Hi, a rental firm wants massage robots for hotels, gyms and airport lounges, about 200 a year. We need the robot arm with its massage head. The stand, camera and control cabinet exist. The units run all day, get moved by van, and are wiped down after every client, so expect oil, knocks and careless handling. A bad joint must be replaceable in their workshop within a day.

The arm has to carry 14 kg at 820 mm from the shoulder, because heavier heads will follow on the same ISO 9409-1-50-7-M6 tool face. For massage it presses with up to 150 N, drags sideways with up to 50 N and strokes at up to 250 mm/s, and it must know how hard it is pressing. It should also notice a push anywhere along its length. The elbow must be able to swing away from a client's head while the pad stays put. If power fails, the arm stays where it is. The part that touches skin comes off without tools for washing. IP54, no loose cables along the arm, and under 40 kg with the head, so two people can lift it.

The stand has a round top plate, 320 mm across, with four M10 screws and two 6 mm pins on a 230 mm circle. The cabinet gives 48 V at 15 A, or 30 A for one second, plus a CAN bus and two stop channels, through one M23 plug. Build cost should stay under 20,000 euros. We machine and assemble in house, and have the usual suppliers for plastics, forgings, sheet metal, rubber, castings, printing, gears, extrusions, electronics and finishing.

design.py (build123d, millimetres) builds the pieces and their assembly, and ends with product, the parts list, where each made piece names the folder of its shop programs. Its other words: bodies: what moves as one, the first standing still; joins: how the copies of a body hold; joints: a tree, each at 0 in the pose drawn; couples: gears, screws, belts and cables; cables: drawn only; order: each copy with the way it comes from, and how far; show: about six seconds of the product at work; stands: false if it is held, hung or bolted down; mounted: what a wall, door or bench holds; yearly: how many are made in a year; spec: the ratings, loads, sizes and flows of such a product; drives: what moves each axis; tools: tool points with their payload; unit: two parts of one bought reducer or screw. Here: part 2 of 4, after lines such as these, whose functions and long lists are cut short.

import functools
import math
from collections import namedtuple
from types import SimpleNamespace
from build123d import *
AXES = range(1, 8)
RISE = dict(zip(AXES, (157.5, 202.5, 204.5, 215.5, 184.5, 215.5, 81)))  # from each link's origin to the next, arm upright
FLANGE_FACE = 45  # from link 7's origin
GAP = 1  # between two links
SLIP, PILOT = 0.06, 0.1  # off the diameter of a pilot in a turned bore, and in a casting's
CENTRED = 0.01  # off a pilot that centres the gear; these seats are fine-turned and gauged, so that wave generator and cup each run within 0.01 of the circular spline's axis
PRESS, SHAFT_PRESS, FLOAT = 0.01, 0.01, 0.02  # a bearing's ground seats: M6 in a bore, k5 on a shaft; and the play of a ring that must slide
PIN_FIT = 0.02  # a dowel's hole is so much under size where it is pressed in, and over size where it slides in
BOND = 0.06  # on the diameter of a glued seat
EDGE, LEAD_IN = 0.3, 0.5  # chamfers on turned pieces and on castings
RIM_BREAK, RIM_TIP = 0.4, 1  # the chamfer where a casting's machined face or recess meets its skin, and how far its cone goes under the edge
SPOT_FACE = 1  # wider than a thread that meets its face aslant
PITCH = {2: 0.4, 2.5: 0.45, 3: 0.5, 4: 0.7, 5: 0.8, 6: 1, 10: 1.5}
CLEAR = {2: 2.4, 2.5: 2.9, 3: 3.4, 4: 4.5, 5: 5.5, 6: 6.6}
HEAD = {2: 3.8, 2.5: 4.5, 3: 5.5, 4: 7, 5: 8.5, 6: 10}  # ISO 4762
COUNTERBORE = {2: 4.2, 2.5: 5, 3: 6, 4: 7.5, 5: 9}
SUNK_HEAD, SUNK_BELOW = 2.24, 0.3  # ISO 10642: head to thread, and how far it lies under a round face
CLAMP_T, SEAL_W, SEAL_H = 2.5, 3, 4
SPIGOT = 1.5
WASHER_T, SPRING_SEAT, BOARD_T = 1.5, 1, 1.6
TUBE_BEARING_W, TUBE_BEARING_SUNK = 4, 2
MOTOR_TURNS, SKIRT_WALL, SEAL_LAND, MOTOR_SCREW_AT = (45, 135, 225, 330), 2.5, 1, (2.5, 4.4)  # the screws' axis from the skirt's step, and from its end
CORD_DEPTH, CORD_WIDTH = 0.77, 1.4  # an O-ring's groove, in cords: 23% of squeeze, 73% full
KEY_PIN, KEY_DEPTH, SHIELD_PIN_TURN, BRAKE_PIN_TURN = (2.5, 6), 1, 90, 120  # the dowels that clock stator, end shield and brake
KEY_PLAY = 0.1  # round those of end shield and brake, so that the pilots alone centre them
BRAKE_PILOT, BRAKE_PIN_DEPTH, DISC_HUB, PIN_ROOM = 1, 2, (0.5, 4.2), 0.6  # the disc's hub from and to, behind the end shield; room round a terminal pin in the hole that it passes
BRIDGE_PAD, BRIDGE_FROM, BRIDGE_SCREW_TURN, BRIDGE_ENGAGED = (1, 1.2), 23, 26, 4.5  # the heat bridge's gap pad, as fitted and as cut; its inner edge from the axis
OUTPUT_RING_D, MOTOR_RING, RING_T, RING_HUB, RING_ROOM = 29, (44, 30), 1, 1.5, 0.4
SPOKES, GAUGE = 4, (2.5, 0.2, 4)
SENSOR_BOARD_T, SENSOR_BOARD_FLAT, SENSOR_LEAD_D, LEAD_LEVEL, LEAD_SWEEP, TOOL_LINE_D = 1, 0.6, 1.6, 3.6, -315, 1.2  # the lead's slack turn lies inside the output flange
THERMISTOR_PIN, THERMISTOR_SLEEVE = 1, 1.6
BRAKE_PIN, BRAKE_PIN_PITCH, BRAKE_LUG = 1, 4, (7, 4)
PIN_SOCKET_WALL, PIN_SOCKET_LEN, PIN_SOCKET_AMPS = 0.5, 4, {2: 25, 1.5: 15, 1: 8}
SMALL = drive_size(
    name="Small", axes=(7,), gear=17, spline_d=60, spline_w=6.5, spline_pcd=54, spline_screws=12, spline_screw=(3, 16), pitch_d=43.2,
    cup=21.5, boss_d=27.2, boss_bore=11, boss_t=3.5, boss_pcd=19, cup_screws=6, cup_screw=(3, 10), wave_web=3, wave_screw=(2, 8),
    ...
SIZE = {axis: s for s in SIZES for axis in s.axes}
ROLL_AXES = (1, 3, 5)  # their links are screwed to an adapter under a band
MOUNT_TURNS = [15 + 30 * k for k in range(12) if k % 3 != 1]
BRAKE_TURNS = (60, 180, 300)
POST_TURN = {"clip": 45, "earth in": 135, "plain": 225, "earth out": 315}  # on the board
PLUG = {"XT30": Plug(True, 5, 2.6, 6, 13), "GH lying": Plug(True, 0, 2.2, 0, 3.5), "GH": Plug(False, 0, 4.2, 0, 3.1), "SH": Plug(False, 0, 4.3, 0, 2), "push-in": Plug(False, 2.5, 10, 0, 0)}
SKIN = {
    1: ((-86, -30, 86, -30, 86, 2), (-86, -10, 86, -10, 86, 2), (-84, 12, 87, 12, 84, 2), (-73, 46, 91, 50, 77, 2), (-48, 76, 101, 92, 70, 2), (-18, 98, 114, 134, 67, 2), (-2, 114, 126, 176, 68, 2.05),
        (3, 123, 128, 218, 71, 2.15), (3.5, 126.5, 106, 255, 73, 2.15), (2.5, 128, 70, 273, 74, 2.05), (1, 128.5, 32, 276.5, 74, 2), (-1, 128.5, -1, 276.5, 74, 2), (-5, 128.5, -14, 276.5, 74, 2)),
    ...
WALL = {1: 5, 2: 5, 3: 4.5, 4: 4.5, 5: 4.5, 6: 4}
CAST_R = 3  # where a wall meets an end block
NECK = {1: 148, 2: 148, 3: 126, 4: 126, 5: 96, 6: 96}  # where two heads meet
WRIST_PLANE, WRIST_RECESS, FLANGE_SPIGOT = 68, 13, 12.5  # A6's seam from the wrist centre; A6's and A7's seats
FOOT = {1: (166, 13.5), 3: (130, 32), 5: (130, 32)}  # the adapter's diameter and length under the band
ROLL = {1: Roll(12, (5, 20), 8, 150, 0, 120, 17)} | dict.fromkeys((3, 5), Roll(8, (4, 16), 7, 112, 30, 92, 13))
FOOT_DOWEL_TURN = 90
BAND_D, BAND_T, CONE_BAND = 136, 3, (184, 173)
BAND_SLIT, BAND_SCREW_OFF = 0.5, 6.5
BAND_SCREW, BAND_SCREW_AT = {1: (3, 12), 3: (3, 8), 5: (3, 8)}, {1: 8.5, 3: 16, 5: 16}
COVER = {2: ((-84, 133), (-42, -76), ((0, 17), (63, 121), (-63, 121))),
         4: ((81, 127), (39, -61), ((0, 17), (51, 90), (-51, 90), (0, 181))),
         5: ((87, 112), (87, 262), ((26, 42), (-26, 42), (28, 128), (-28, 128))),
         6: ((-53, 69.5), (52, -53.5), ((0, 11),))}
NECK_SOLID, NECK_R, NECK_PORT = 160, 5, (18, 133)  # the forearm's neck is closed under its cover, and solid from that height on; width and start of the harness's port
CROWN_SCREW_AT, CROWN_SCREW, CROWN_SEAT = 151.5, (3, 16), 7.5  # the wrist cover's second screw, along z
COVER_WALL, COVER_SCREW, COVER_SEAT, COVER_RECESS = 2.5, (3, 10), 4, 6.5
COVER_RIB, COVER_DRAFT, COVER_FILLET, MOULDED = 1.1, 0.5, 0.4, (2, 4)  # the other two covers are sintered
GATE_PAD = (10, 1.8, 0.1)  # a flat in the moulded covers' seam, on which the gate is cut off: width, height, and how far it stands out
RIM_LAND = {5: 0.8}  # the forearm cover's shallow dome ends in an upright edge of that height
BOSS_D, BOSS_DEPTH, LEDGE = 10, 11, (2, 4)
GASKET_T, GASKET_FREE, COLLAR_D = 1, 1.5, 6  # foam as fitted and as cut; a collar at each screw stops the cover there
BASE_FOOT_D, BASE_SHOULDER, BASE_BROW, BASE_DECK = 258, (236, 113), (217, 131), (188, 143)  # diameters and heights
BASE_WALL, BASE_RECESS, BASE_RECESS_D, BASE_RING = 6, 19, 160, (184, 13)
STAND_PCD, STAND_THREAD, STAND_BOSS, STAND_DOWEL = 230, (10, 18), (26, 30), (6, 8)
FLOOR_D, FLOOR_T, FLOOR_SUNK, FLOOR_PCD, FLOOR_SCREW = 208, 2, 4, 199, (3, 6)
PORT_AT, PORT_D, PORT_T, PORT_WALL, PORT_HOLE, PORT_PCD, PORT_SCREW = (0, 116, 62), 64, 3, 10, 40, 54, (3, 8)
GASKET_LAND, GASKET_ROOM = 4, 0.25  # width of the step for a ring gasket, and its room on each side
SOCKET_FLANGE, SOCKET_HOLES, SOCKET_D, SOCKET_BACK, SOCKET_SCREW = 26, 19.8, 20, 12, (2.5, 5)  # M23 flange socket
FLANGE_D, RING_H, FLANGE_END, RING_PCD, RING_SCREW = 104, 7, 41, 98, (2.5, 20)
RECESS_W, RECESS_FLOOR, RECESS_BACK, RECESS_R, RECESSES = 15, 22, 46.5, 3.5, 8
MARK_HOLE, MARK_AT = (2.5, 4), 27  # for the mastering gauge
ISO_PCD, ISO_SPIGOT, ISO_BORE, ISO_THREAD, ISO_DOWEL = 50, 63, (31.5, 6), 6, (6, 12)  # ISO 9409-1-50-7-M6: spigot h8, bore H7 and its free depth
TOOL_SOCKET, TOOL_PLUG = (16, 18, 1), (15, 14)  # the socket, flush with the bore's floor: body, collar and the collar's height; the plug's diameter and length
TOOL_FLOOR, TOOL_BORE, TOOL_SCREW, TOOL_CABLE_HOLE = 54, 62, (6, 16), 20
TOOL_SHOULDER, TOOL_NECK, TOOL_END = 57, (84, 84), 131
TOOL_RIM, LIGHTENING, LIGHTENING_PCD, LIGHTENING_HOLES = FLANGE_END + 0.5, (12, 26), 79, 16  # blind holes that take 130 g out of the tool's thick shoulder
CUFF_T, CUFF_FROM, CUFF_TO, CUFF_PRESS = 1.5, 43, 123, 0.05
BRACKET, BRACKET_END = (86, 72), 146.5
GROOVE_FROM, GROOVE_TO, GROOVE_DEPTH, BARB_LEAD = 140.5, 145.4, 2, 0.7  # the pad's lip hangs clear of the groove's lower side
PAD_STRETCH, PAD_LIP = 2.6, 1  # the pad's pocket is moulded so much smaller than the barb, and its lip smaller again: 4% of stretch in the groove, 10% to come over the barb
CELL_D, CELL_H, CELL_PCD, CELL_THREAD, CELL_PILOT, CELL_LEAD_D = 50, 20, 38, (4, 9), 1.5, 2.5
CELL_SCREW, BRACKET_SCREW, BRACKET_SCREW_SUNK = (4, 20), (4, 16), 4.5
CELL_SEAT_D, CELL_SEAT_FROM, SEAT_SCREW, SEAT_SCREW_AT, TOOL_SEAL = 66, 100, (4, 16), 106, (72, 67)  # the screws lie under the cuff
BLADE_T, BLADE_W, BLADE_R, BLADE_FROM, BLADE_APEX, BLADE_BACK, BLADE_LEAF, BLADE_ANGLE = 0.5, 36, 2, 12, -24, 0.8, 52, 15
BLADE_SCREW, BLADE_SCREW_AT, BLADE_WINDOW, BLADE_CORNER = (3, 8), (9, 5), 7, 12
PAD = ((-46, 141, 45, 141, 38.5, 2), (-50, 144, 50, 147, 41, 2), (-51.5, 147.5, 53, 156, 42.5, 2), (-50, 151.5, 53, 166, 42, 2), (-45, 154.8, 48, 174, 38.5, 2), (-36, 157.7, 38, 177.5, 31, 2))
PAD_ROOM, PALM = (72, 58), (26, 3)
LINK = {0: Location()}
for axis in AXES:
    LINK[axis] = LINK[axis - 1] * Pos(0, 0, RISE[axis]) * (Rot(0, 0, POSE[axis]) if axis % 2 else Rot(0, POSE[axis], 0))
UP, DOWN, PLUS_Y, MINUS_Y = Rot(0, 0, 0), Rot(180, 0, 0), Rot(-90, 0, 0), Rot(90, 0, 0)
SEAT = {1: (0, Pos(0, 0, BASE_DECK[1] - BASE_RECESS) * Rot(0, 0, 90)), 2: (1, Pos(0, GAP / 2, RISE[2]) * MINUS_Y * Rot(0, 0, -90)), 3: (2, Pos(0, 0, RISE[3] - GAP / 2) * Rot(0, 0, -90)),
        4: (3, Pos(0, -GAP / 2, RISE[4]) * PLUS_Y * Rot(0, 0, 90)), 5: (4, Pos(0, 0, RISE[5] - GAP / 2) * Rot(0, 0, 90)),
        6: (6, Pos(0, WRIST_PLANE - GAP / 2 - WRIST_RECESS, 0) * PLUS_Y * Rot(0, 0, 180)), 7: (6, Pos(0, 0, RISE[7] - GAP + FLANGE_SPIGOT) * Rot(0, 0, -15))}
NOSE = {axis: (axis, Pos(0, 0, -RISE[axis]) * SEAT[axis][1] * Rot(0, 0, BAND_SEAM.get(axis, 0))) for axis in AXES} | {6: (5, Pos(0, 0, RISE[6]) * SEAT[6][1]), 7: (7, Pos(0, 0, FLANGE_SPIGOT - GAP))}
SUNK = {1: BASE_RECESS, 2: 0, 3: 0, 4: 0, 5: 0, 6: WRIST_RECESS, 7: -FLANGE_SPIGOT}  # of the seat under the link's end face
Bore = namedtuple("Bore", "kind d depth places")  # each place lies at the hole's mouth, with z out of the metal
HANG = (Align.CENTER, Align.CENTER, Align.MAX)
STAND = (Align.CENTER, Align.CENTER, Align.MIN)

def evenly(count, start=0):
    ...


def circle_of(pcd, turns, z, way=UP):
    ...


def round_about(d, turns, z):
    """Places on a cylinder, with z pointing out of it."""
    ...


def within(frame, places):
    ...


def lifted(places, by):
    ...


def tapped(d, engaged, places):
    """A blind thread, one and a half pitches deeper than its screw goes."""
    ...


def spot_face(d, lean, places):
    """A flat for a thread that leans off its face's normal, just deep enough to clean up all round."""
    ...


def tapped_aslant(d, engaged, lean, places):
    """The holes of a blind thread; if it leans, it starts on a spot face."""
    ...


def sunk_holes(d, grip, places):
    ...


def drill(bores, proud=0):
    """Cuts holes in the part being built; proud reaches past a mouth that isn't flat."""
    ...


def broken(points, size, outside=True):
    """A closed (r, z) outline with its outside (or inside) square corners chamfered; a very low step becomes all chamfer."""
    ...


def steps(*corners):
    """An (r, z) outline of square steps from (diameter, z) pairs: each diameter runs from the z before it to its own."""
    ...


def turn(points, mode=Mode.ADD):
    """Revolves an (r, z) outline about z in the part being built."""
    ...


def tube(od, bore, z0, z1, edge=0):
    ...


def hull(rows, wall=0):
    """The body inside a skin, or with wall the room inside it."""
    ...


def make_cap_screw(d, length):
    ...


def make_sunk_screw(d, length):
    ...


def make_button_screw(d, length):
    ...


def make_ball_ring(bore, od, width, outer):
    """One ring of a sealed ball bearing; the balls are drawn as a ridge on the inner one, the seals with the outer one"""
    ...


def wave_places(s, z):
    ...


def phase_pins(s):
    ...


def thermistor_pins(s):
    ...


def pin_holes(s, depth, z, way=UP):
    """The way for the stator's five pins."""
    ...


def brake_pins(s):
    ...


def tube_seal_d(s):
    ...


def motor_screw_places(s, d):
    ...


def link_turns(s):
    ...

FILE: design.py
def cable_tube_outline(s):
    return tube(s.tube[0] - FLOAT, s.tube[1], s.tube_end, s.tube_top, 0.2)


def make_cable_tube(s):
    with BuildPart() as pipe:
        turn(cable_tube_outline(s))
    return pipe.part


def shield_places(s, z, way):
    return circle_of(s.shield_pcd, POST_TURN.values(), z, way)


def stator_key(s, d):
    return round_about(d, [0], s.stack_end + 3)


def motor_housing_outline(s):
    """Its nose bears on the circular spline, inside the heads of that ring's screws."""
    coil_room, nose = s.stator_d - 2 * s.rim + 1.4, s.spline_pcd - HEAD[s.spline_screw[0]] - 0.6
    return broken(steps((s.barrel_d, s.skirt_end), (s.land_d - SLIP, s.land), (s.spline_d - CENTRED, s.heads), (nose, s.front), (s.cup_room - 1, s.front - 0.8), (s.outer_land, s.front - 2),
                        (s.ball[1] - PRESS, s.wall), (coil_room, s.stack_top), (s.stator_d + BOND, s.back - SPIGOT)), EDGE)


def o_ring_groove(s):
    """Its root's diameter, and its two sides."""
    return round(s.spline_d - 2 * CORD_DEPTH * s.cord, 1), s.groove, s.heads - SEAL_LAND


def motor_housing_holes(s):
    (d, length), end = s.motor_screw, s.back - SPIGOT
    return [tapped(d, length + SUNK_BELOW - SKIRT_WALL, motor_screw_places(s, s.land_d - SLIP)), tapped(s.board_screw[0], s.stud - (end - s.plate), shield_places(s, end, DOWN)),
            Bore("pin", KEY_PIN[0] - PIN_FIT, KEY_PIN[1] / 2, circle_of(s.shield_pcd, [SHIELD_PIN_TURN], end, DOWN)), Bore("ream", KEY_PIN[0] - PIN_FIT, (s.barrel_d - s.stator_d) / 2, stator_key(s, s.barrel_d))]


def make_motor_housing(s):
    with BuildPart() as housing:
        turn(motor_housing_outline(s))
        turn(tube(s.land_d, *o_ring_groove(s)), Mode.SUBTRACT)
        drill(motor_housing_holes(s))
    return housing.part


def end_shield_outline(s):
    return broken(steps((s.barrel_d, s.back - SPIGOT), (s.stator_d + BOND - CENTRED, s.back), (s.ball[1] + 4, s.rear_bearing + s.ball[2]), (s.ball[1] + FLOAT, s.rear_bearing - s.spring_h), (s.spring[1] - 1, s.shield),
                        (s.brake_d, s.plate)), EDGE)


def end_shield_holes(s):
    web, rim = s.back - s.shield, s.back - SPIGOT - s.plate
    holes = [Bore("drill", CLEAR[s.board_screw[0]], rim, shield_places(s, s.plate, DOWN)), Bore("thread", s.brake_screw[0], web, circle_of(s.brake_pcd, BRAKE_TURNS, s.shield, DOWN)),
             *pin_holes(s, s.back - s.plate, s.plate, DOWN), Bore("ream", KEY_PIN[0] + KEY_PLAY, rim, circle_of(s.shield_pcd, [SHIELD_PIN_TURN], s.plate, DOWN)),
             Bore("ream", KEY_PIN[0] - PIN_FIT, web, circle_of(s.brake_pcd, [BRAKE_PIN_TURN], s.shield, DOWN))]
    return holes + ([Bore("thread", s.bridge_screw[0], rim, bridge_places(s, s.plate, DOWN))] if s.bridge_w else [])


def make_end_shield(s):
    with BuildPart() as shield:
        turn(end_shield_outline(s))
        drill(end_shield_holes(s))
    return shield.part


def bridge_foot_r(s):
    return s.pin_r + (s.sleeve + PIN_ROOM) / 2 + 0.6


def bridge_places(s, z, way=UP):
    return circle_of(bridge_foot_r(s) + s.barrel_d / 2, (180 - BRIDGE_SCREW_TURN, 180 + BRIDGE_SCREW_TURN), z, way)


def bridge_heads(s):
    return s.plate + BRIDGE_ENGAGED - s.bridge_screw[1]


def bridge_outline(s):
    with BuildSketch() as outline:
        with Locations((-BRIDGE_FROM, 0)):
            Rectangle(s.board_flat[1] - BRIDGE_FROM, s.bridge_w, align=(Align.MAX, Align.CENTER))
        Circle(s.barrel_d / 2, mode=Mode.INTERSECT)
    return outline.sketch


def bridge_holes(s):
    d, face, lip = s.bridge_screw[0], s.board + BRIDGE_PAD[0], s.brake_end - RING_ROOM
    return [Bore("drill", CLEAR[d], s.plate - face, bridge_places(s, s.plate)), *pin_holes(s, lip - face, lip), Bore("counterbore", COUNTERBORE[d], bridge_heads(s) - face, bridge_places(s, face, DOWN))]


def make_heat_bridge(s):
    """Its lip lies under the board's six transistors, and its foot leads their heat into the end shield: about 5 K a watt. The small boards lose under 1 W there, and have none."""
    with BuildPart() as bridge:
        extrude(bridge_outline(s).moved(Pos(0, 0, s.plate)), amount=s.plate - s.board - BRIDGE_PAD[0], dir=(0, 0, -1))
        with Locations((0, 0, s.brake_end - RING_ROOM)):
            Cylinder(bridge_foot_r(s), 2 * s.brake_len, align=STAND, mode=Mode.SUBTRACT)
        drill(bridge_holes(s))
    return bridge.part


def tube_seal_seat(s):
    return s.steady + TUBE_BEARING_W + EDGE + SEAL_W


def rotor_shaft_outline(s, stock=0):
    """stock: what is left on the diameter of the bearings' seats for grinding."""
    return broken(steps((s.tail_d, s.rear_bearing - 1), (s.ball[0] + SHAFT_PRESS + stock, s.rear_bearing + s.ball[2]), (s.inner_land, s.stack_end - 2), (s.rotor_bore - BOND, s.stack_top + 2), (s.rotor_bore + 3, s.wall - 1),
                        (s.inner_land, s.wall), (s.ball[0] + SHAFT_PRESS + stock, s.nose_end), (s.shaft_bore, tube_seal_seat(s)), (tube_seal_d(s), s.steady + TUBE_BEARING_W),
                        (s.tube_bearing[1] - PRESS - stock, s.shaft_end)), EDGE / 2)


def rotor_shaft_holes(s):
    return [tapped(s.wave_screw[0], s.wave_screw[1] - s.wave_web, wave_places(s, s.nose_end))]


def make_rotor_shaft(s):
    with BuildPart() as shaft:
        turn(rotor_shaft_outline(s))
        with Locations((0, 0, s.shield - DISC_HUB[0])), PolarLocations(s.tail_flats / 2, 2):  # flats that drive the brake disc
            Box(s.tail_d, s.tail_d, s.brake_len, align=(Align.MIN, Align.CENTER, Align.MAX), mode=Mode.SUBTRACT)
        drill(rotor_shaft_holes(s))
    return shaft.part


def plug_place(s, name):
    """A plug's mouth in the board's frame, with z along its cores and x toward its plus pole."""
    kind, a, b = s.plugs[name]
    level = BOARD_T + PLUG[kind].level
    return Plane((a, b, level), (0, 1, 0), (1, 0, 0)).location if PLUG[kind].lying else Rot(0, 0, b) * Pos(a, 0, level) * Rot(0, 0, 90 if name.endswith(" in") else -90)


def post_place(s, name):
    """On the board's top."""
    return Pos(circle_of(s.shield_pcd, [POST_TURN[name]], BOARD_T)[0].position)


def socket_hole(pin):
    return pin + 2 * PIN_SOCKET_WALL + 0.1


def make_drive_board(s):
    """The bare board; its underside faces the magnet rings."""
    with BuildPart() as board:
        with BuildSketch():
            Circle(s.board_d / 2)
            Circle(s.tube[1] / 2, mode=Mode.SUBTRACT)
            with Locations(Rot(0, 0, s.board_flat[0]) * Pos(s.board_flat[1], 0)):
                Rectangle(s.board_d, s.board_d, align=(Align.MIN, Align.CENTER), mode=Mode.SUBTRACT)
            with Locations(*shield_places(s, 0, UP)):
                Circle((s.board_screw[0] + 0.2) / 2, mode=Mode.SUBTRACT)
            for pin, points in ((s.pin, phase_pins(s)), (BRAKE_PIN, brake_pins(s)), (THERMISTOR_PIN, thermistor_pins(s))):
                with Locations(*points):
                    Circle(socket_hole(pin) / 2, mode=Mode.SUBTRACT)
        extrude(amount=BOARD_T)
    return board.part


def make_sensor_board(s):
    """The bare board of the gauges' two converters, which is bonded to the sensor's hub with its flat toward a spoke."""
    od, bore = s.sensor_board
    with BuildPart() as board:
        with BuildSketch():
            Circle(od / 2)
            Circle(bore / 2, mode=Mode.SUBTRACT)
            with Locations((od / 2 - SENSOR_BOARD_FLAT, 0)):
                Rectangle(od, od, align=(Align.MIN, Align.CENTER), mode=Mode.SUBTRACT)
        extrude(amount=SENSOR_BOARD_T)
    return board.part


# ---------------------------------------------------------------- ends of the links
# place: on the end face, z out of the link. bores: (diameter, depth), the last one through. block: the metal behind the face. neck: turned down outside. reach: the face's cut.
End = namedtuple("End", "place bores block neck reach holes")
WHOLE = 200  # a block that fills the link's whole section


def band_height(axis):
    return FOOT[axis][1] - 0.2


def band_section(axis):
    inner, high = FOOT[axis][0] / 2, band_height(axis)
    outside = [(CONE_BAND[0] / 2, 0), (CONE_BAND[0] / 2, 1), (CONE_BAND[1] / 2, high)] if axis == 1 else [(BAND_D / 2, 0), (BAND_D / 2, high)]
    return [(inner, 0), *outside, (inner, high)]


def band_screws(axis):
    """The screws of a band's half, whose seam lies along x and whose lower edge is z = 0: their places, square to its face, and their grip."""
    (r0, z0), (r1, z1) = band_section(axis)[-3:-1]
    lean, z = math.atan2(r0 - r1, z1 - z0), BAND_SCREW_AT[axis]
    r = r0 - (z - z0) * math.tan(lean)
    off = math.degrees(BAND_SCREW_OFF / r)
    return circle_of(2 * r, (off, 180 - off), z, Rot(0, 90 - math.degrees(lean), 0)), (r - FOOT[axis][0] / 2) / math.cos(lean)


def seat_end(axis):
    """The end of the link that carries a cartridge's housing."""
    s, (link, seat), sunk = SIZE[axis], SEAT[axis], max(SUNK[axis], 0)
    d, length = s.mount_screw
    ring, wide = sunk + s.seat_ring, WHOLE if axis in (1, 3, 5, 6, 7) else NECK[link] + 2
    holes = [tapped(d, length - (s.clamp_top - s.seat), circle_of(s.mount_pcd, MOUNT_TURNS, -sunk))]
    cleared = s.skirt_end if axis == 7 else s.front  # A7's bore runs on past the gear housing's skirt, and trims the boss of the wrist cover's screw
    bores = [(BASE_RECESS_D if axis == 1 else s.flange_d + 2, sunk)] * bool(sunk) + [(s.body_d, sunk + s.seat - cleared + 4)]
    if axis == 1:  # the way for link 1's screws and their driver
        holes.append(Bore("drill", COUNTERBORE[ROLL[1].screw[0]], s.seat_ring + 1, circle_of(ROLL[1].pcd, foot_turns(1), -sunk)))
    if axis == 7:
        return End(seat, bores, (wide, FLANGE_SPIGOT + 3), (s.flange_d, FLANGE_SPIGOT), FLANGE_D + 8, holes)
    return End(seat * Pos(0, 0, sunk), bores, (wide, ring), None, NECK[link] + 5 if axis % 2 == 0 else BASE_DECK[0] + 8 if axis == 1 else BAND_D + 8, holes)


def nose_depth(axis):
    """From the end face of the link or adapter on a cartridge's output down to the output flange."""
    return SIZE[axis].out - SIZE[axis].seat - SUNK[axis] - GAP


def head_room(axis):
    """How deep a link or adapter is bored to clear the heads of the cartridge's mounting screws."""
    s = SIZE[axis]
    return nose_depth(axis) - s.out + s.clamp_top + s.mount_screw[0] + 1


def foot_turns(axis):
    return evenly(ROLL[axis].count, 180 / ROLL[axis].count)


def foot_screws(axis, z):
    """Where the screws of a roll axis's link cross its joint at z; each place's z points to the head."""
    return circle_of(ROLL[axis].pcd, foot_turns(axis), z, Rot(0, 180 - ROLL[axis].lean, 0))


def foot_taps(axis):
    """The threads for those screws in a link's foot. Where they lean, each starts square on the flank of a notch."""
    roll, places = ROLL[axis], within(DOWN, foot_screws(axis, 0))
    (d, length), lean = roll.screw, math.radians(roll.lean)
    flank = d + SPOT_FACE
    start = flank / 2 * math.tan(lean)
    notches = Bore("notch", flank, flank * math.sin(lean), within(DOWN, circle_of(roll.pcd + 2 * flank * math.cos(lean) - flank / math.cos(lean), foot_turns(axis), 0, DOWN)))
    return [notches] * bool(lean) + [tapped(d, length - roll.grip - start, lifted(places, -start))]


def foot_dowel(axis, z, way=UP):
    return circle_of(ROLL[axis].pcd, [FOOT_DOWEL_TURN], z, way)


def adapter_top(axis):
    return nose_depth(axis) + SIZE[axis].link_grip + 1.5


def adapter_outline(axis):
    s = SIZE[axis]
    return broken(steps(FOOT[axis], (ROLL[axis].spigot - PILOT, adapter_top(axis)), (s.web_hole, nose_depth(axis)), (s.out_d, head_room(axis)), (s.flange_d + 2, 0)), LEAD_IN)


def adapter_holes(axis):
    s, roll, (foot, high), top = SIZE[axis], ROLL[axis], FOOT[axis], adapter_top(axis)
    web, heads, d = top - nose_depth(axis), circle_of(s.out_pcd, link_turns(s), top), roll.screw[0]
    lean = math.radians(roll.lean)
    reach = math.ceil((foot - roll.pcd + COUNTERBORE[d] * math.cos(lean)) / 2 / math.sin(lean)) if lean else high  # from the joint to where a head's pocket runs out
    joint = foot_screws(axis, high)
    return [Bore("counterbore", COUNTERBORE[s.link_screw[0]], web - s.link_grip, heads), Bore("drill", CLEAR[s.link_screw[0]], web, heads),
            Bore("ream", s.dowel[0] + PIN_FIT, web, [Pos(s.dowel_r, 0, top)]), Bore("pin", s.dowel[0] - PIN_FIT, s.dowel[1] / 2, foot_dowel(axis, high)),
            Bore("counterbore", COUNTERBORE[d], reach - roll.grip, lifted(joint, reach)), Bore("drill", CLEAR[d], roll.grip + d * math.sin(lean), lifted(joint, roll.grip))]


def band_taps(axis):
    (d, length), (heads, grip) = BAND_SCREW[axis], band_screws(axis)
    lean = round(90 - Plane(heads[0]).z_dir.get_angle(Vector(0, 0, 1)))
    return tapped_aslant(d, length + SUNK_BELOW - grip, lean, [Rot(0, 0, turn) * p for turn in (0, 180) for p in lifted(heads, -grip)])


def make_adapter(axis):
    """A cup over a roll axis's output flange. It is screwed on first, and the link is then screwed to it from below."""
    with BuildPart() as adapter:
        turn(adapter_outline(axis))
        drill(adapter_holes(axis) + band_taps(axis), proud=1)
    return adapter.part


def nose_end(axis):
    """The end of the link that is screwed to a cartridge's output, or to its adapter."""
    s, (link, seat), deep = SIZE[axis], NOSE[axis], nose_depth(axis)
    if axis in ROLL_AXES:
        roll, (foot, high) = ROLL[axis], FOOT[axis]
        holes = [*foot_taps(axis), Bore("pin", s.dowel[0] + PIN_FIT, s.dowel[1] / 2 + 1, within(DOWN, foot_dowel(axis, 0, DOWN)))]
        return End(seat * Pos(0, 0, SUNK[axis] + GAP + high) * DOWN, [(roll.spigot, roll.block + 2)], (WHOLE, roll.block), None, foot + 14, holes)
    web = COVER[5][0][0] - WRIST_PLANE - GAP / 2 - deep if axis == 6 else s.link_grip + 1.5
    bores, heads = [(s.flange_d + 2, head_room(axis)), (s.out_d, deep), (s.web_hole, deep + web + 2)], circle_of(s.out_pcd, link_turns(s), -deep - web, DOWN)
    holes = [Bore("ream", s.dowel[0] + PIN_FIT, web, [Pos(s.dowel_r, 0, -deep)]), Bore("drill", CLEAR[s.link_screw[0]], web, heads), Bore("counterbore", COUNTERBORE[s.link_screw[0]] + 0.5, web - s.link_grip, heads)]
    return End(seat * Pos(0, 0, SUNK[axis] + GAP) * DOWN, bores, (NECK[link] + 2, deep + web + 4 * (axis == 6)), None, NECK[link] + 5, holes)


def link_ends(link):
    return [nose_end(a) for a in AXES if NOSE[a][0] == link] + [seat_end(a) for a in AXES if SEAT[a][0] == link]


def overrun(end):
    """How far past an end's face the skin's loft is cut back."""
    return 45 if end.block[0] == WHOLE else 18


def end_cut(end):
    """What is machined away at an end."""
    outside = [(end.reach, -end.neck[1]), (end.neck[0], 0)] if end.neck else [(end.reach, 0)]
    with BuildPart() as cut:
        turn(broken(steps(*outside, *[(d, -depth) for d, depth in end.bores], (0, overrun(end))), LEAD_IN, outside=False))
    return cut.part.moved(end.place)


def placed_holes(end):
    return [bore._replace(places=[end.place * p for p in bore.places]) for bore in end.holes]


# ---------------------------------------------------------------- covers
@functools.cache
def seam(link):
    """The plane of a cover's seam: y from the tip to the tail, z toward the cover."""
    tip, tail = (Vector(0, *p) for p in COVER[link][:2])
    side = 1 if link in (4, 5) else -1
    x_dir = Vector(-side * math.copysign(1, tail.Z - tip.Z), 0, 0)
    return Plane(tip, x_dir, x_dir.cross(tail - tip)).location


def cover_screws(link):
    return [seam(link) * Pos(x, y) for x, y in COVER[link][2]]


def crown_screw():
    return Pos((seam(6) * Pos(0, CROWN_SCREW_AT)).position) * DOWN


def boss_pattern(link):
    """The bosses of a cover's screws in the seam's plane, each tied to the nearest wall."""
    length = math.dist(*COVER[link][:2])
    with BuildSketch() as bosses:
        for x, y in COVER[link][2]:
            outward = (math.copysign(25, x), 0) if x else (0, math.copysign(25, y - length / 2))
            SlotCenterPoint((x + outward[0] / 2, y + outward[1] / 2), (x, y), BOSS_D)
    return bosses.sketch


def bosses(link):
    with BuildPart() as posts:
        extrude(boss_pattern(link).moved(seam(link) * Pos(0, 0, -BOSS_DEPTH)), amount=BOSS_DEPTH + 6, dir=Plane(seam(link)).z_dir)
    return posts.part


def seam_flange(link):
    """A ledge under the seam, so that the wall doesn't run out to an edge there."""
    with BuildPart() as ledge:
        with BuildSketch(Plane(seam(link)).offset(-LEDGE[1])):
            with Locations((0, 100)):
                Rectangle(200, 300)
            add(seam_section(link, WALL[link] + LEDGE[0]), mode=Mode.SUBTRACT)
        extrude(amount=LEDGE[1] + 6)
    return ledge.part


def neck_wall():
    """The back wall and the solid end of the forearm's neck, with the port that the harness comes through."""
    back, (port, start) = COVER[5][0][0] - WALL[5], NECK_PORT
    with BuildPart() as wall:
        with BuildSketch(Plane.YZ) as side:
            Polygon((back, 0), (2 * back, 0), (2 * back, 2 * RISE[6]), (0, 2 * RISE[6]), (0, NECK_SOLID), (back, NECK_SOLID), align=None)
            fillet(side.vertices().sort_by_distance((back, NECK_SOLID))[0], NECK_R)
        extrude(amount=NECK[5], both=True)
        with BuildSketch(Plane.XZ.offset(NECK_R - back)), Locations((0, start)):
            SlotOverall(NECK_SOLID - 2 - start, port, rotation=90, align=(Align.MIN, Align.CENTER))
        extrude(amount=-back, mode=Mode.SUBTRACT)
    return wall.part


def crown_boss():
    with BuildPart() as post:
        with BuildSketch(Plane(crown_screw()).offset(-BOSS_DEPTH)):
            SlotCenterPoint((0, -5), (0, 0), BOSS_D)
        extrude(amount=45)
    return post.part


def past_seam(link, z, mode=Mode.SUBTRACT):
    """Cuts away (or keeps only) what lies on the cover's side of the seam, from z up."""
    with Locations(seam(link) * Pos(0, 100, z)):
        Box(200, 300, 150, align=STAND, mode=mode)


def crown_tap():
    """From a spot face in the seam through to A6's bore."""
    d, place = CROWN_SCREW[0], crown_screw()
    flat = spot_face(d, Plane(place).z_dir.get_angle(Plane(seam(6)).z_dir), [place])
    return [flat, Bore("thread", d, round(-place.position.Z - flat.depth - SMALL.body_d / 2 + 0.1, 1), lifted([place], -flat.depth))]


def cover_taps(link):
    holes = [tapped(COVER_SCREW[0], COVER_SCREW[1] - COVER_SEAT, cover_screws(link))]
    return holes + (crown_tap() if link == 6 else [])


def collars(link):
    """They pass the gasket and stand on the casting, so that the screws clamp through solid."""
    with BuildPart() as posts:
        with Locations(*within(seam(link).inverse(), cover_screws(link) + [crown_screw()] * (link == 6))):
            Cylinder(COLLAR_D / 2, 2 * COLLAR_D)
        split(bisect_by=Plane.XY)
        split(bisect_by=Plane.XY.offset(GASKET_T), keep=Keep.BOTTOM)
    return posts.part


def gate_place(link):
    """The middle of the gate pad's lower edge, where the rim is widest."""
    rim = seam_section(link, 0).outer_wire()
    x, y, _ = max((rim @ (turn / 360) for turn in evenly(360)), key=lambda point: point.X)
    return Pos(round(x + GATE_PAD[2], 1), round(y), GASKET_T)


def cover_body(link):
    """A cover's outside with the recesses of its screws, in its seam's frame."""
    own, rise = seam(link).inverse(), math.tan(math.radians(COVER_DRAFT))
    with BuildPart() as body:
        add(hull(SKIN[link]).moved(own))
        split(bisect_by=Plane.XY.offset(GASKET_T + RIM_LAND.get(link, 0)))
        if link in RIM_LAND:
            extrude(body.faces().filter_by(GeomType.PLANE).sort_by(Axis.Z)[0], amount=RIM_LAND[link])
        add(collars(link))
        if link in MOULDED:
            with Locations(gate_place(link)):
                Box(COVER_WALL / 2, *GATE_PAD[:2], align=(Align.MAX, Align.CENTER, Align.MIN))
        for places, seat in [(cover_screws(link), COVER_SEAT)] + [([crown_screw()], CROWN_SEAT)] * (link == 6):
            with Locations(*lifted(within(own, places), seat)):
                Cone(COVER_RECESS / 2, COVER_RECESS / 2 + 90 * rise, 90, align=STAND, mode=Mode.SUBTRACT)
            drill([Bore("drill", CLEAR[COVER_SCREW[0]], seat + 4, lifted(within(own, places), seat))])
    return body.part


def cover_room(link):
    """Its inside, with a boss at each screw and a rib from there to the wall."""
    own, rise, length = seam(link).inverse(), math.tan(math.radians(COVER_DRAFT)), math.dist(*COVER[link][:2])
    with BuildPart() as room:
        add(hull(SKIN[link], COVER_WALL).moved(own))
        split(bisect_by=Plane.XY.offset(GASKET_T - 1))
        for x, y in COVER[link][2]:
            with Locations((x, y, -1)):
                Cone(BOSS_D / 2, BOSS_D / 2 + 90 * rise, 90, align=STAND, mode=Mode.SUBTRACT)
            with BuildSketch(Plane.XY.offset(-1)):
                with Locations(Pos(x, y) * Rot(0, 0, 90 - math.copysign(90, x) if x else math.copysign(90, y - length / 2))):
                    Rectangle(25, COVER_RIB, align=(Align.MIN, Align.CENTER))
            extrude(amount=90, taper=-COVER_DRAFT, mode=Mode.SUBTRACT)
        if link == 6:
            add(crown_boss().moved(own), mode=Mode.SUBTRACT)
        if link in MOULDED:
            fillet(room.edges() - room.faces().sort_by(Axis.Z)[0].edges(), COVER_FILLET)
    return room.part


def make_cover(link):
    with BuildPart() as cover:
        add(cover_body(link))
        add(cover_room(link), mode=Mode.SUBTRACT)
    return cover.part


def gasket_outline(link):
    with BuildSketch() as gasket:
        add(seam_section(link, 0, GASKET_T + RIM_LAND[link]) if link in RIM_LAND else seam_section(link, 0.2))
        with BuildSketch(mode=Mode.SUBTRACT):
            add(seam_section(link, WALL[link] - 0.5))
            add(boss_pattern(link), mode=Mode.SUBTRACT)
            if link == 6:
                SlotCenterPoint((0, CROWN_SCREW_AT + 5), (0, CROWN_SCREW_AT - 2), BOSS_D, mode=Mode.SUBTRACT)
        with Locations(*COVER[link][2]):
            Circle(COLLAR_D / 2, mode=Mode.SUBTRACT)
        if link == 6:
            with Locations((0, CROWN_SCREW_AT + 0.6)):
                SlotOverall(2 * COLLAR_D - 1, COLLAR_D, rotation=90, mode=Mode.SUBTRACT)
    return gasket.sketch


def seam_section(link, wall, height=GASKET_T / 2):
    """The skin's outline in the gasket's plane, or at another height over the seam, as a smooth curve."""
    level = seam(link) * Pos(0, 0, height)
    cut = (hull(SKIN[link], wall) & Face.make_rect(700, 700, Plane(level))).faces()[0].moved(level.inverse())
    points = [cut.outer_wire().position_at(k / 72) for k in range(72)]
    face = Face(Wire([Edge.make_spline([(p.X, p.Y) for p in points], periodic=True)]))
    return face if face.normal_at().Z > 0 else -face


def make_gasket(link):
    with BuildPart() as gasket:
        extrude(gasket_outline(link), amount=GASKET_FREE, dir=(0, 0, 1))
    return gasket.part

# ---------------------------------------------------------------- links and base
def link_room(link):
    """The cored room of a link, with its end blocks and cover bosses left standing."""
    with BuildPart() as room:
        add(hull(SKIN[link], WALL[link]))
        for end in link_ends(link):
            with Locations(end.place * Pos(0, 0, -end.block[1])):
                Cylinder(end.block[0] / 2, end.block[1] + overrun(end), align=STAND, mode=Mode.SUBTRACT)
        if link in COVER:
            add(bosses(link), mode=Mode.SUBTRACT)
            add(crown_boss() if link == 6 else neck_wall() if link == 5 else seam_flange(link), mode=Mode.SUBTRACT)
    core = max(room.solids(), key=lambda solid: solid.volume)
    for end in link_ends(link):
        if not any(hole.kind == "counterbore" for hole in end.holes):  # the webs under a cover run into its ledge
            back = Plane(end.place).offset(-end.block[1])
            face = next(f for f in core.faces().filter_by(GeomType.PLANE) if abs(back.to_local_coords(f.center()).Z) < 0.001)
            core = core.fillet(CAST_R, face.outer_wire().edges().filter_by(GeomType.BSPLINE))
    return core


def at_roll_axis(end):
    return abs(Plane(end.place).z_dir.Z) > 0.5


def neck_break(link, end):
    """What the chamfer takes off the round rim of a head."""
    r = NECK[link] / 2 - RIM_BREAK + RIM_TIP
    with BuildPart() as cut:
        turn([(r - 2 * RIM_TIP, RIM_TIP), (r, -RIM_TIP), (r + 2 * RIM_TIP, RIM_TIP)])
    return cut.part.moved(end.place)


def end_rim(part, end):
    """Where an end's face meets the skin."""
    face = Plane(end.place)
    flats = [f for f in part.faces().filter_by(face) if abs(face.to_local_coords(f.center()).Z) < 0.001]
    return max(flats, key=lambda f: f.area).outer_wire()


def make_link(link):
    with BuildPart() as casting:
        add(hull(SKIN[link]))
        add(link_room(link), mode=Mode.SUBTRACT)
        for end in link_ends(link):
            add(end_cut(end), mode=Mode.SUBTRACT)
            if not at_roll_axis(end):
                add(neck_break(link, end), mode=Mode.SUBTRACT)
            elif not end.neck:
                chamfer(end_rim(casting, end).edges(), RIM_BREAK)
        if link in COVER:
            past_seam(link, 0)
            drill(cover_taps(link), proud=3)
        for end in link_ends(link):
            drill(placed_holes(end), proud=1.5)
    return casting.part


BAND_ARC = 180 - math.degrees(2 * BAND_SLIT / BAND_D)


def band_holes(axis):
    heads, grip = band_screws(axis)
    return sunk_holes(BAND_SCREW[axis][0], grip + 1.5, heads)


def make_band(axis):
    """One half of the band that hides a roll axis's screws."""
    with BuildPart() as half:
        with BuildSketch(Plane.XZ.rotated((0, 0, 90 - BAND_ARC / 2))):
            Polygon(*band_section(axis), align=None)
        revolve(axis=Axis.Z, revolution_arc=BAND_ARC)
        drill(band_holes(axis), proud=0.5)
    return half.part


PORT = Pos(PORT_AT) * PLUS_Y


def base_body(wall=0, top=0, bottom=0):
    """The base's outer body, or with wall the room inside it; top and bottom lengthen it."""
    (d1, z1), (d2, z2), (d3, z3) = BASE_SHOULDER, BASE_BROW, BASE_DECK
    lean, slope = (BASE_FOOT_D - d1) / 2 / z1, (d2 - d3) / 2 / (z3 - z2)
    with BuildPart() as body:
        with BuildSketch(Plane.XZ):
            with BuildLine():
                side = Line((BASE_FOOT_D / 2 - wall + lean * bottom, -bottom), (d1 / 2 - wall, z1 - wall / 3))
                brow = TangentArc(side @ 1, (d2 / 2 - 0.7 * wall, z2 - wall), tangent=side % 1)
                Polyline(brow @ 1, (d3 / 2 - 0.7 * wall - slope * top, z3 - wall + top), (0, z3 - wall + top), (0, -bottom), side @ 0)
            make_face()
        revolve(axis=Axis.Z)
    return body.part


def base_room():
    seat = seat_end(1)
    with BuildPart() as room:
        add(base_body(BASE_WALL))
        Cylinder(BASE_FOOT_D / 2, BASE_RING[1], align=STAND, mode=Mode.SUBTRACT)
        with Locations(seat.place):
            Cylinder(BASE_RECESS_D / 2 + BASE_WALL, seat.block[1], align=HANG, mode=Mode.SUBTRACT)
        rims = room.edges().filter_by(GeomType.CIRCLE).filter_by(lambda e: e.is_closed).group_by(Axis.Z)
        fillet([rims[0][0], rims[-1].sort_by(SortBy.RADIUS)[0]], CAST_R)
        with PolarLocations(STAND_PCD / 2, 4, 45):
            Cylinder(STAND_BOSS[0] / 2, STAND_BOSS[1], align=STAND, mode=Mode.SUBTRACT)
        with Locations(PORT * Pos(0, 0, -PORT_WALL)):
            Cylinder(PORT_D / 2 + 6, 20, align=STAND, mode=Mode.SUBTRACT)
    return room.part


def base_ends():
    floor = End(DOWN, [(FLOOR_D + 1, FLOOR_SUNK), (BASE_RING[0] + 2 * GASKET_LAND, FLOOR_SUNK + GASKET_T), (BASE_RING[0], BASE_RING[1] + 2)], (WHOLE, 0), None, BASE_FOOT_D + 8,
                [tapped(*STAND_THREAD, circle_of(STAND_PCD, evenly(4, 45), 0)), Bore("pin", *STAND_DOWEL, circle_of(STAND_PCD, (0, 180), 0)),
                 tapped(FLOOR_SCREW[0], FLOOR_SCREW[1] - FLOOR_T, circle_of(FLOOR_PCD, evenly(6), -FLOOR_SUNK))])
    port = End(PORT * Pos(0, 0, 14), [(PORT_D + 1, 14), (PORT_HOLE + 2 * GASKET_LAND, 14 + GASKET_T), (PORT_HOLE, 18 + PORT_WALL)], (WHOLE, 0), None, PORT_D + 8,
               [tapped(PORT_SCREW[0], PORT_SCREW[1] - PORT_T, circle_of(PORT_PCD, evenly(4, 45), -14))])
    return [floor, seat_end(1), port]


def make_base():
    floor, seat, port = base_ends()
    with BuildPart() as base:
        add(base_body())
        add(base_room(), mode=Mode.SUBTRACT)
        for end in (floor, seat, port):
            add(end_cut(end), mode=Mode.SUBTRACT)
            drill(placed_holes(end))
        chamfer(end_rim(base, floor).edges(), RIM_BREAK)
        recess = next(f for f in base.faces().filter_by(GeomType.CYLINDER) if math.isclose(2 * f.radius, port.bores[0][0]))
        chamfer(recess.edges().filter_by(GeomType.BSPLINE), RIM_BREAK)
    return base.part


def ring_gasket_outline(opening):
    with BuildSketch() as outline:
        Circle(opening / 2 + GASKET_LAND - GASKET_ROOM)
        Circle(opening / 2 + GASKET_ROOM, mode=Mode.SUBTRACT)
    return outline.sketch


def make_ring_gasket(opening):
    with BuildPart() as gasket:
        extrude(ring_gasket_outline(opening), amount=GASKET_FREE)
    return gasket.part


def make_floor_plate():
    with BuildPart() as plate:
        with BuildSketch():
            Circle(FLOOR_D / 2)
            with PolarLocations(FLOOR_PCD / 2, 6):
                Circle(CLEAR[FLOOR_SCREW[0]] / 2, mode=Mode.SUBTRACT)
        extrude(amount=FLOOR_T)
    return plate.part


def socket_places(z):
    return circle_of(SOCKET_HOLES * math.sqrt(2), evenly(4, 45), z)


def port_plate_outline():
    with BuildSketch() as outline:
        Circle(PORT_D / 2)
        Circle(SOCKET_D / 2 + 0.2, mode=Mode.SUBTRACT)
        with PolarLocations(PORT_PCD / 2, 4, 45):
            Circle(CLEAR[PORT_SCREW[0]] / 2, mode=Mode.SUBTRACT)
    return outline.sketch


def port_plate_holes():
    return [Bore("thread", SOCKET_SCREW[0], PORT_T, socket_places(PORT_T))]


def make_port_plate():
    with BuildPart() as plate:
        extrude(port_plate_outline(), amount=PORT_T)
        drill(port_plate_holes())
    return plate.part


def make_socket():
    with BuildPart() as socket:
        with BuildSketch():
            RectangleRounded(SOCKET_FLANGE, SOCKET_FLANGE, 3)
        extrude(amount=2.5)
        turn(steps((SOCKET_D, 8), (23, 20), (18, 10), (0, -SOCKET_BACK)))
        drill([Bore("drill", CLEAR[SOCKET_SCREW[0]], 2.5, socket_places(2.5))])
    return socket.part


# ---------------------------------------------------------------- flange and tool
FLANGE_ROOM = SMALL.flange_d + 2
FLANGE_WEB = nose_depth(7)


def ring_places(z):
    return circle_of(RING_PCD, evenly(RECESSES), z)


def flange_ring_outline():
    return broken(steps((FLANGE_D, RING_H), (FLANGE_ROOM + 2.4, RING_H - SPIGOT), (FLANGE_ROOM, 0)), EDGE)


def flange_ring_holes():
    return [Bore("thread", RING_SCREW[0], RING_H, ring_places(RING_H))]


def make_flange_ring():
    with BuildPart() as ring:
        turn(flange_ring_outline())
        drill(flange_ring_holes())
    return ring.part


def flange_body_outline():
    return broken(steps((FLANGE_ROOM + 2.4 - SLIP, RING_H), (FLANGE_D, FLANGE_END), (ISO_SPIGOT - FLOAT, FLANGE_FACE), (ISO_BORE[0], FLANGE_FACE - ISO_BORE[1]), (TOOL_SOCKET[0], FLANGE_WEB),
                        (SMALL.out_d, head_room(7)), (FLANGE_ROOM, RING_H - 1.2)), EDGE)


def flange_recesses():
    with BuildSketch() as recesses:
        with PolarLocations(RECESS_BACK + RECESS_W / 2, RECESSES):
            RectangleRounded(RECESS_W, RECESS_W, RECESS_R)
    return recesses.sketch


def flange_link_places():
    return circle_of(SMALL.out_pcd, link_turns(SMALL), FLANGE_FACE)


def flange_body_holes():
    web, d = FLANGE_FACE - FLANGE_WEB, SMALL.link_screw[0]
    return [Bore("counterbore", COUNTERBORE[d], web - SMALL.link_grip, flange_link_places()), Bore("drill", CLEAR[d], web, flange_link_places()),
            Bore("thread", ISO_THREAD, web, circle_of(ISO_PCD, evenly(8)[1:], FLANGE_FACE)), Bore("ream", ISO_DOWEL[0], web, [Pos(ISO_PCD / 2, 0, FLANGE_FACE)]),
            Bore("ream", SMALL.dowel[0] + PIN_FIT, web, [Pos(SMALL.dowel_r, 0, FLANGE_FACE)]), Bore("drill", CLEAR[RING_SCREW[0]], RECESS_FLOOR - RING_H, within(Pos(0, 0, RING_H) * DOWN, ring_places(0))),
            Bore("blind", *MARK_HOLE, round_about(FLANGE_D, [180 / RECESSES], MARK_AT))]


def make_flange_body():
    with BuildPart() as body:
        turn(flange_body_outline())
        extrude(flange_recesses().moved(Pos(0, 0, RECESS_FLOOR)), amount=FLANGE_FACE, mode=Mode.SUBTRACT)
        drill(flange_body_holes(), proud=0.1)
    return body.part


def tool_side():
    return [(FLANGE_D / 2, TOOL_SHOULDER), (TOOL_NECK[0] / 2, TOOL_NECK[1])]


def tool_body_outline():
    return broken([(FLANGE_D / 2, TOOL_RIM), *tool_side(), *steps((TOOL_NECK[0], TOOL_END - GAP), (CELL_SEAT_D, CELL_SEAT_FROM), (TOOL_BORE, TOOL_FLOOR), (TOOL_CABLE_HOLE, FLANGE_FACE), (ISO_SPIGOT - FLOAT + PILOT, TOOL_RIM))[1:]], LEAD_IN)


def seat_places(d):
    return round_about(d, evenly(4, 45), SEAT_SCREW_AT)


def tool_places(z, way=UP):
    return circle_of(ISO_PCD, evenly(4, 45), z, way)


def tool_body_holes():
    floor = TOOL_FLOOR - FLANGE_FACE
    return [Bore("drill", CLEAR[TOOL_SCREW[0]], floor, tool_places(FLANGE_FACE, DOWN)), Bore("ream", ISO_DOWEL[0] - PIN_FIT, floor, circle_of(ISO_PCD, [0], FLANGE_FACE, DOWN)),
            Bore("blind", *LIGHTENING, circle_of(LIGHTENING_PCD, evenly(LIGHTENING_HOLES), TOOL_RIM, DOWN)), *sunk_holes(SEAT_SCREW[0], (TOOL_NECK[0] - CELL_SEAT_D) / 2 + 0.5, seat_places(TOOL_NECK[0]))]


def make_tool_body():
    with BuildPart() as body:
        turn(tool_body_outline())
        drill(tool_body_holes(), proud=0.5)
    return body.part


def make_cuff():
    neck = [(FLANGE_D / 2, CUFF_FROM), *tool_side(), (TOOL_NECK[0] / 2, CUFF_TO)]
    inside, outside = ([(r + by, z) for r, z in neck] for by in (-CUFF_PRESS, CUFF_T))
    with BuildPart() as cuff:
        with BuildSketch(Plane.XZ) as wall:
            Polygon(*outside, *inside[::-1], align=None)
            fillet([v for v in wall.vertices() if (v.X, v.Y) in (outside[0], outside[-1])], 1)
            fillet([v for v in wall.vertices() if (v.X, v.Y) in outside[1:-1]], 20)
        revolve(axis=Axis.Z)
    return cuff.part


def stadium(size, less=0):
    with BuildSketch() as outline:
        SlotOverall(size[0] - 2 * less, size[1] - 2 * less, rotation=90)
    return outline.sketch


def blade_places(z):
    return [Pos(x * BLADE_SCREW_AT[0], BLADE_SCREW_AT[1], z) for x in (1, -1)]


BLADE_DROP = BLADE_T + BLADE_R + BLADE_BACK
# The lower leaf's root, on the face that bears on the pad; y runs along the leaf and z into the pad.
LEAF = Pos(0, BLADE_APEX, BRACKET_END + BLADE_DROP) * Rot(BLADE_ANGLE, 0, 0) * Pos(0, 0, BLADE_R + BLADE_T)
CELL_TOP = TOOL_END + CELL_PILOT
CELL_BACK = CELL_TOP - CELL_H


def cell_places(z, way=UP):
    return circle_of(CELL_PCD, evenly(4), z, way)


def make_force_sensor():
    """Its base and its measuring plate each have four threads; the lead leaves the base's middle."""
    with BuildPart() as cell:
        turn(broken(steps((CELL_D - SLIP, CELL_BACK + 0.4 * CELL_H), (CELL_D - 3, CELL_TOP - 0.4 * CELL_H), (CELL_D - SLIP, CELL_TOP), (0, CELL_BACK)), EDGE))
        drill([Bore("thread", *CELL_THREAD, cell_places(CELL_TOP) + cell_places(CELL_BACK, DOWN))])
    return cell.part


def cell_seat_outline():
    return broken(steps((CELL_SEAT_D - PILOT, CELL_BACK + CELL_PILOT), (CELL_D, CELL_BACK), (TOOL_CABLE_HOLE, CELL_SEAT_FROM)), LEAD_IN)


def cell_seat_holes():
    engaged = SEAT_SCREW[1] + SUNK_BELOW - (TOOL_NECK[0] - CELL_SEAT_D) / 2
    return [Bore("drill", CLEAR[CELL_SCREW[0]], CELL_BACK - CELL_SEAT_FROM, cell_places(CELL_BACK)), tapped(SEAT_SCREW[0], engaged, seat_places(CELL_SEAT_D - PILOT))]


def make_cell_seat():
    with BuildPart() as seat:
        turn(cell_seat_outline())
        drill(cell_seat_holes())
    return seat.part


def bracket_holes():
    d = BRACKET_SCREW[0]
    return [tapped(BLADE_SCREW[0], BLADE_SCREW[1] - BLADE_T, blade_places(BRACKET_END)), Bore("counterbore", COUNTERBORE[d], BRACKET_SCREW_SUNK, cell_places(BRACKET_END)),
            Bore("drill", CLEAR[d], BRACKET_END - CELL_TOP, cell_places(BRACKET_END))]


def barbed_oval(top, groove, less=0):
    """An oval with a groove all round, and above it a chamfered barb for the pad's lip."""
    with BuildPart() as oval:
        for deep, z0, z1 in ((0, TOOL_END, GROOVE_FROM), (groove, GROOVE_FROM, GROOVE_TO), (0, GROOVE_TO, top)):
            extrude(stadium(BRACKET, less + deep).moved(Pos(0, 0, z0)), amount=z1 - z0)
        chamfer(oval.edges().group_by(Axis.Z)[-1], BARB_LEAD)
    return oval.part


def make_pad_bracket():
    with BuildPart() as bracket:
        add(barbed_oval(BRACKET_END, GROOVE_DEPTH))
        turn([(0, TOOL_END), (CELL_D / 2 + LEAD_IN, TOOL_END), (CELL_D / 2, TOOL_END + LEAD_IN), (CELL_D / 2, CELL_TOP), (0, CELL_TOP)], Mode.SUBTRACT)
        drill(bracket_holes())
    return bracket.part


def make_tool_socket():
    """It is bonded in from behind, up to its collar, and closes the flange."""
    body, collar, high = TOOL_SOCKET
    with BuildPart() as socket:
        turn(steps((collar, FLANGE_WEB), (body - BOND, FLANGE_FACE - ISO_BORE[1]), (0, FLANGE_WEB - high)))
    return socket.part


def make_tool_plug():
    d, length = TOOL_PLUG
    with BuildPart() as plug:
        turn([(0, 0), (d / 2, 0), (d / 2, 2 * length / 3), (d / 5, length), (0, length)])
    return plug.part


def blade_windows():
    """Where the key for the blade's screws passes the lower leaf: across, and from its root."""
    along = (BLADE_SCREW_AT[1] - LEAF.position.Y) / math.cos(math.radians(BLADE_ANGLE))
    return [(x * BLADE_SCREW_AT[0], along) for x in (1, -1)]


def make_blade():
    middle = BLADE_R + BLADE_T / 2
    with BuildPart() as blade:
        with BuildSketch(Plane.YZ):
            with BuildLine():
                upper = Line((BLADE_FROM, BRACKET_END + BLADE_T / 2), (BLADE_APEX, BRACKET_END + BLADE_T / 2))
                first = JernArc(upper @ 1, upper % 1, middle, -90)
                back = PolarLine(first @ 1, BLADE_BACK, 90)
                second = JernArc(back @ 1, back % 1, middle, BLADE_ANGLE - 90)
                PolarLine(second @ 1, BLADE_LEAF, BLADE_ANGLE)
            trace(line_width=BLADE_T)
        extrude(amount=BLADE_W / 2, both=True)
        fillet(blade.edges().filter_by(Axis(LEAF)).sort_by(Axis.Z)[-2:], BLADE_CORNER)
        drill([Bore("drill", CLEAR[BLADE_SCREW[0]], BLADE_T, blade_places(BRACKET_END + BLADE_T)), Bore("drill", BLADE_WINDOW, BLADE_T, [LEAF * Pos(*p) for p in blade_windows()])])
    return blade.part


def pad_room():
    """The room for the bracket's barb and the blade, as moulded."""
    with BuildPart() as room:
        extrude(stadium(PAD_ROOM).moved(Pos(0, 0, BRACKET_END)), amount=40)
        split(bisect_by=Plane(LEAF), keep=Keep.BOTTOM)
        add(barbed_oval(BRACKET_END, PAD_LIP, PAD_STRETCH))
    return room.part


def palm_hollow():
    (y0, z0, y1, z1, *_), (across, deep) = PAD[-1], PALM
    radius = (across**2 / 4 + deep**2) / (2 * deep)
    return Solid.make_sphere(radius).moved(Pos(0, (y0 + y1) / 2, (z0 + z1) / 2) * Rot(BLADE_ANGLE, 0, 0) * Pos(0, 0, radius - deep) * Rot(0, 90, 0) * Rot(0, 0, 180))


def make_pad():
    with BuildPart() as pad:
        add(hull(PAD))
        add(pad_room(), mode=Mode.SUBTRACT)
        add(palm_hollow(), mode=Mode.SUBTRACT)
    return pad.part


# ---------------------------------------------------------------- what goes where
PIECES, COPIES, JOINS, ORDER = {}, [], [], []
BODY = {0: "base", **{axis: f"link {axis}" for axis in AXES}}
WHITE, WHITE_PLASTIC, SILVER = "#f2f3f5 paint", "#f2f3f5 plastic", "aluminium"
BRIGHT = dict(material="stainless steel", finish="stainless steel")  # the screws that show


def made(material, finish, **more):
    return dict(material=material, finish=finish, **more)


def bought(name, material, finish, grams, **more):
    return dict(bought=name, material=material, finish=finish, grams=grams, **more)


def fit(piece, entry, make, body, places):
    """Notes copies of a piece on a body, and gives their names."""
    PIECES.setdefault(piece, (entry if "bought" in entry else {"folder": piece.lower().replace(" ", "_"), **entry}, make))
    first = sum(copy[0] == piece for copy in COPIES) + 1
    names = [f"{piece}-{first + k}" for k in range(len(places))]
    COPIES.extend((piece, name, body, place) for name, place in zip(names, places))
    return names


def copies(piece):
    shape = PIECES[piece][1]()
    return [place * shape for kind, _, _, place in COPIES if kind == piece]


def at(place, *point):
    return [round(v, 3) for v in (place * Pos(*point)).position]


def way(place, *direction):
    return [round(v, 5) for v in ((place * Pos(*(direction or (0, 0, 1)))).position - place.position).normalized()]


def put(names, place=None, travel=0):
    """A step of assembly: the copies come in against the z of place, or along it if travel is negative."""
    return {"put": names, "from": way(place, 0, 0, travel), "travel": abs(travel)} if travel else {"put": names}


def group(name, *parts):
    ORDER.append({"group": name, "steps": [step for part in parts for step in (part if isinstance(part, list) else [part])]})
    return ["@" + name]


def screws(piece, standard, size, body, places, **more):
    """Fits screws, and gives the steps that drive them: those that point one way go in together."""
    make = {"ISO4762": make_cap_screw, "ISO10642": make_sunk_screw, "ISO7380": make_button_screw}[standard]
    names = fit(piece, {"bought": f"{standard} M{size[0]}x{size[1]}", **more}, lambda: make(*size), body, places)
    if math.dist(way(places[0]), way(places[-1])) < 0.01:
        return [put(names, places[0], size[1] + 120)]
    return [put([name], place, size[1] + 40) for name, place in zip(names, places)]


def thread(male, d, start, end, pitch=None, place=UP):
    return {"male": male, "d": d, "pitch": pitch or PITCH[d], "from": at(place, 0, 0, start), "to": at(place, 0, 0, end)}


def join(how, *pairs):
    JOINS.extend([a, b, how] for some, (b,) in pairs for a in some)


def drive_frame(axis, side):
    link, seat = side[axis]
    return LINK[link] * seat * Pos(0, 0, -SIZE[axis].seat)


def gauge_places(s):
    """Each gauge starts where its flank leaves the hub's fillet. At peak torque it sees 1700, 1500 and 850 microstrain in the three sizes."""
    root = math.sqrt((s.sensor_hub / 2 + s.window_r) ** 2 - (s.spoke_w / 2 + s.window_r) ** 2)
    return [Rot(0, 0, turn) * Pos(root + GAUGE[0] / 2, side * (s.spoke_w + GAUGE[1]) / 2, s.cup + s.sensor_t / 2 - 0.5) for turn in evenly(SPOKES) for side in (1, -1)]


def ball_bearing(piece, name, sizes, grams, outer, inner, clearance="CN"):
    """Both rings of a sealed ball bearing; outer and inner: (body, place)."""
    label = f"thin section ball bearing {name}-2RS, {sizes[0]} x {sizes[1]} x {sizes[2]}, clearance {clearance}"
    return [fit(f"{piece} {ring} ring", bought(label, "bearing steel", "bright steel", grams), lambda ring=ring: make_ball_ring(*sizes, ring == "outer"), body, [place])[0] for ring, (body, place) in (("outer", outer), ("inner", inner))]
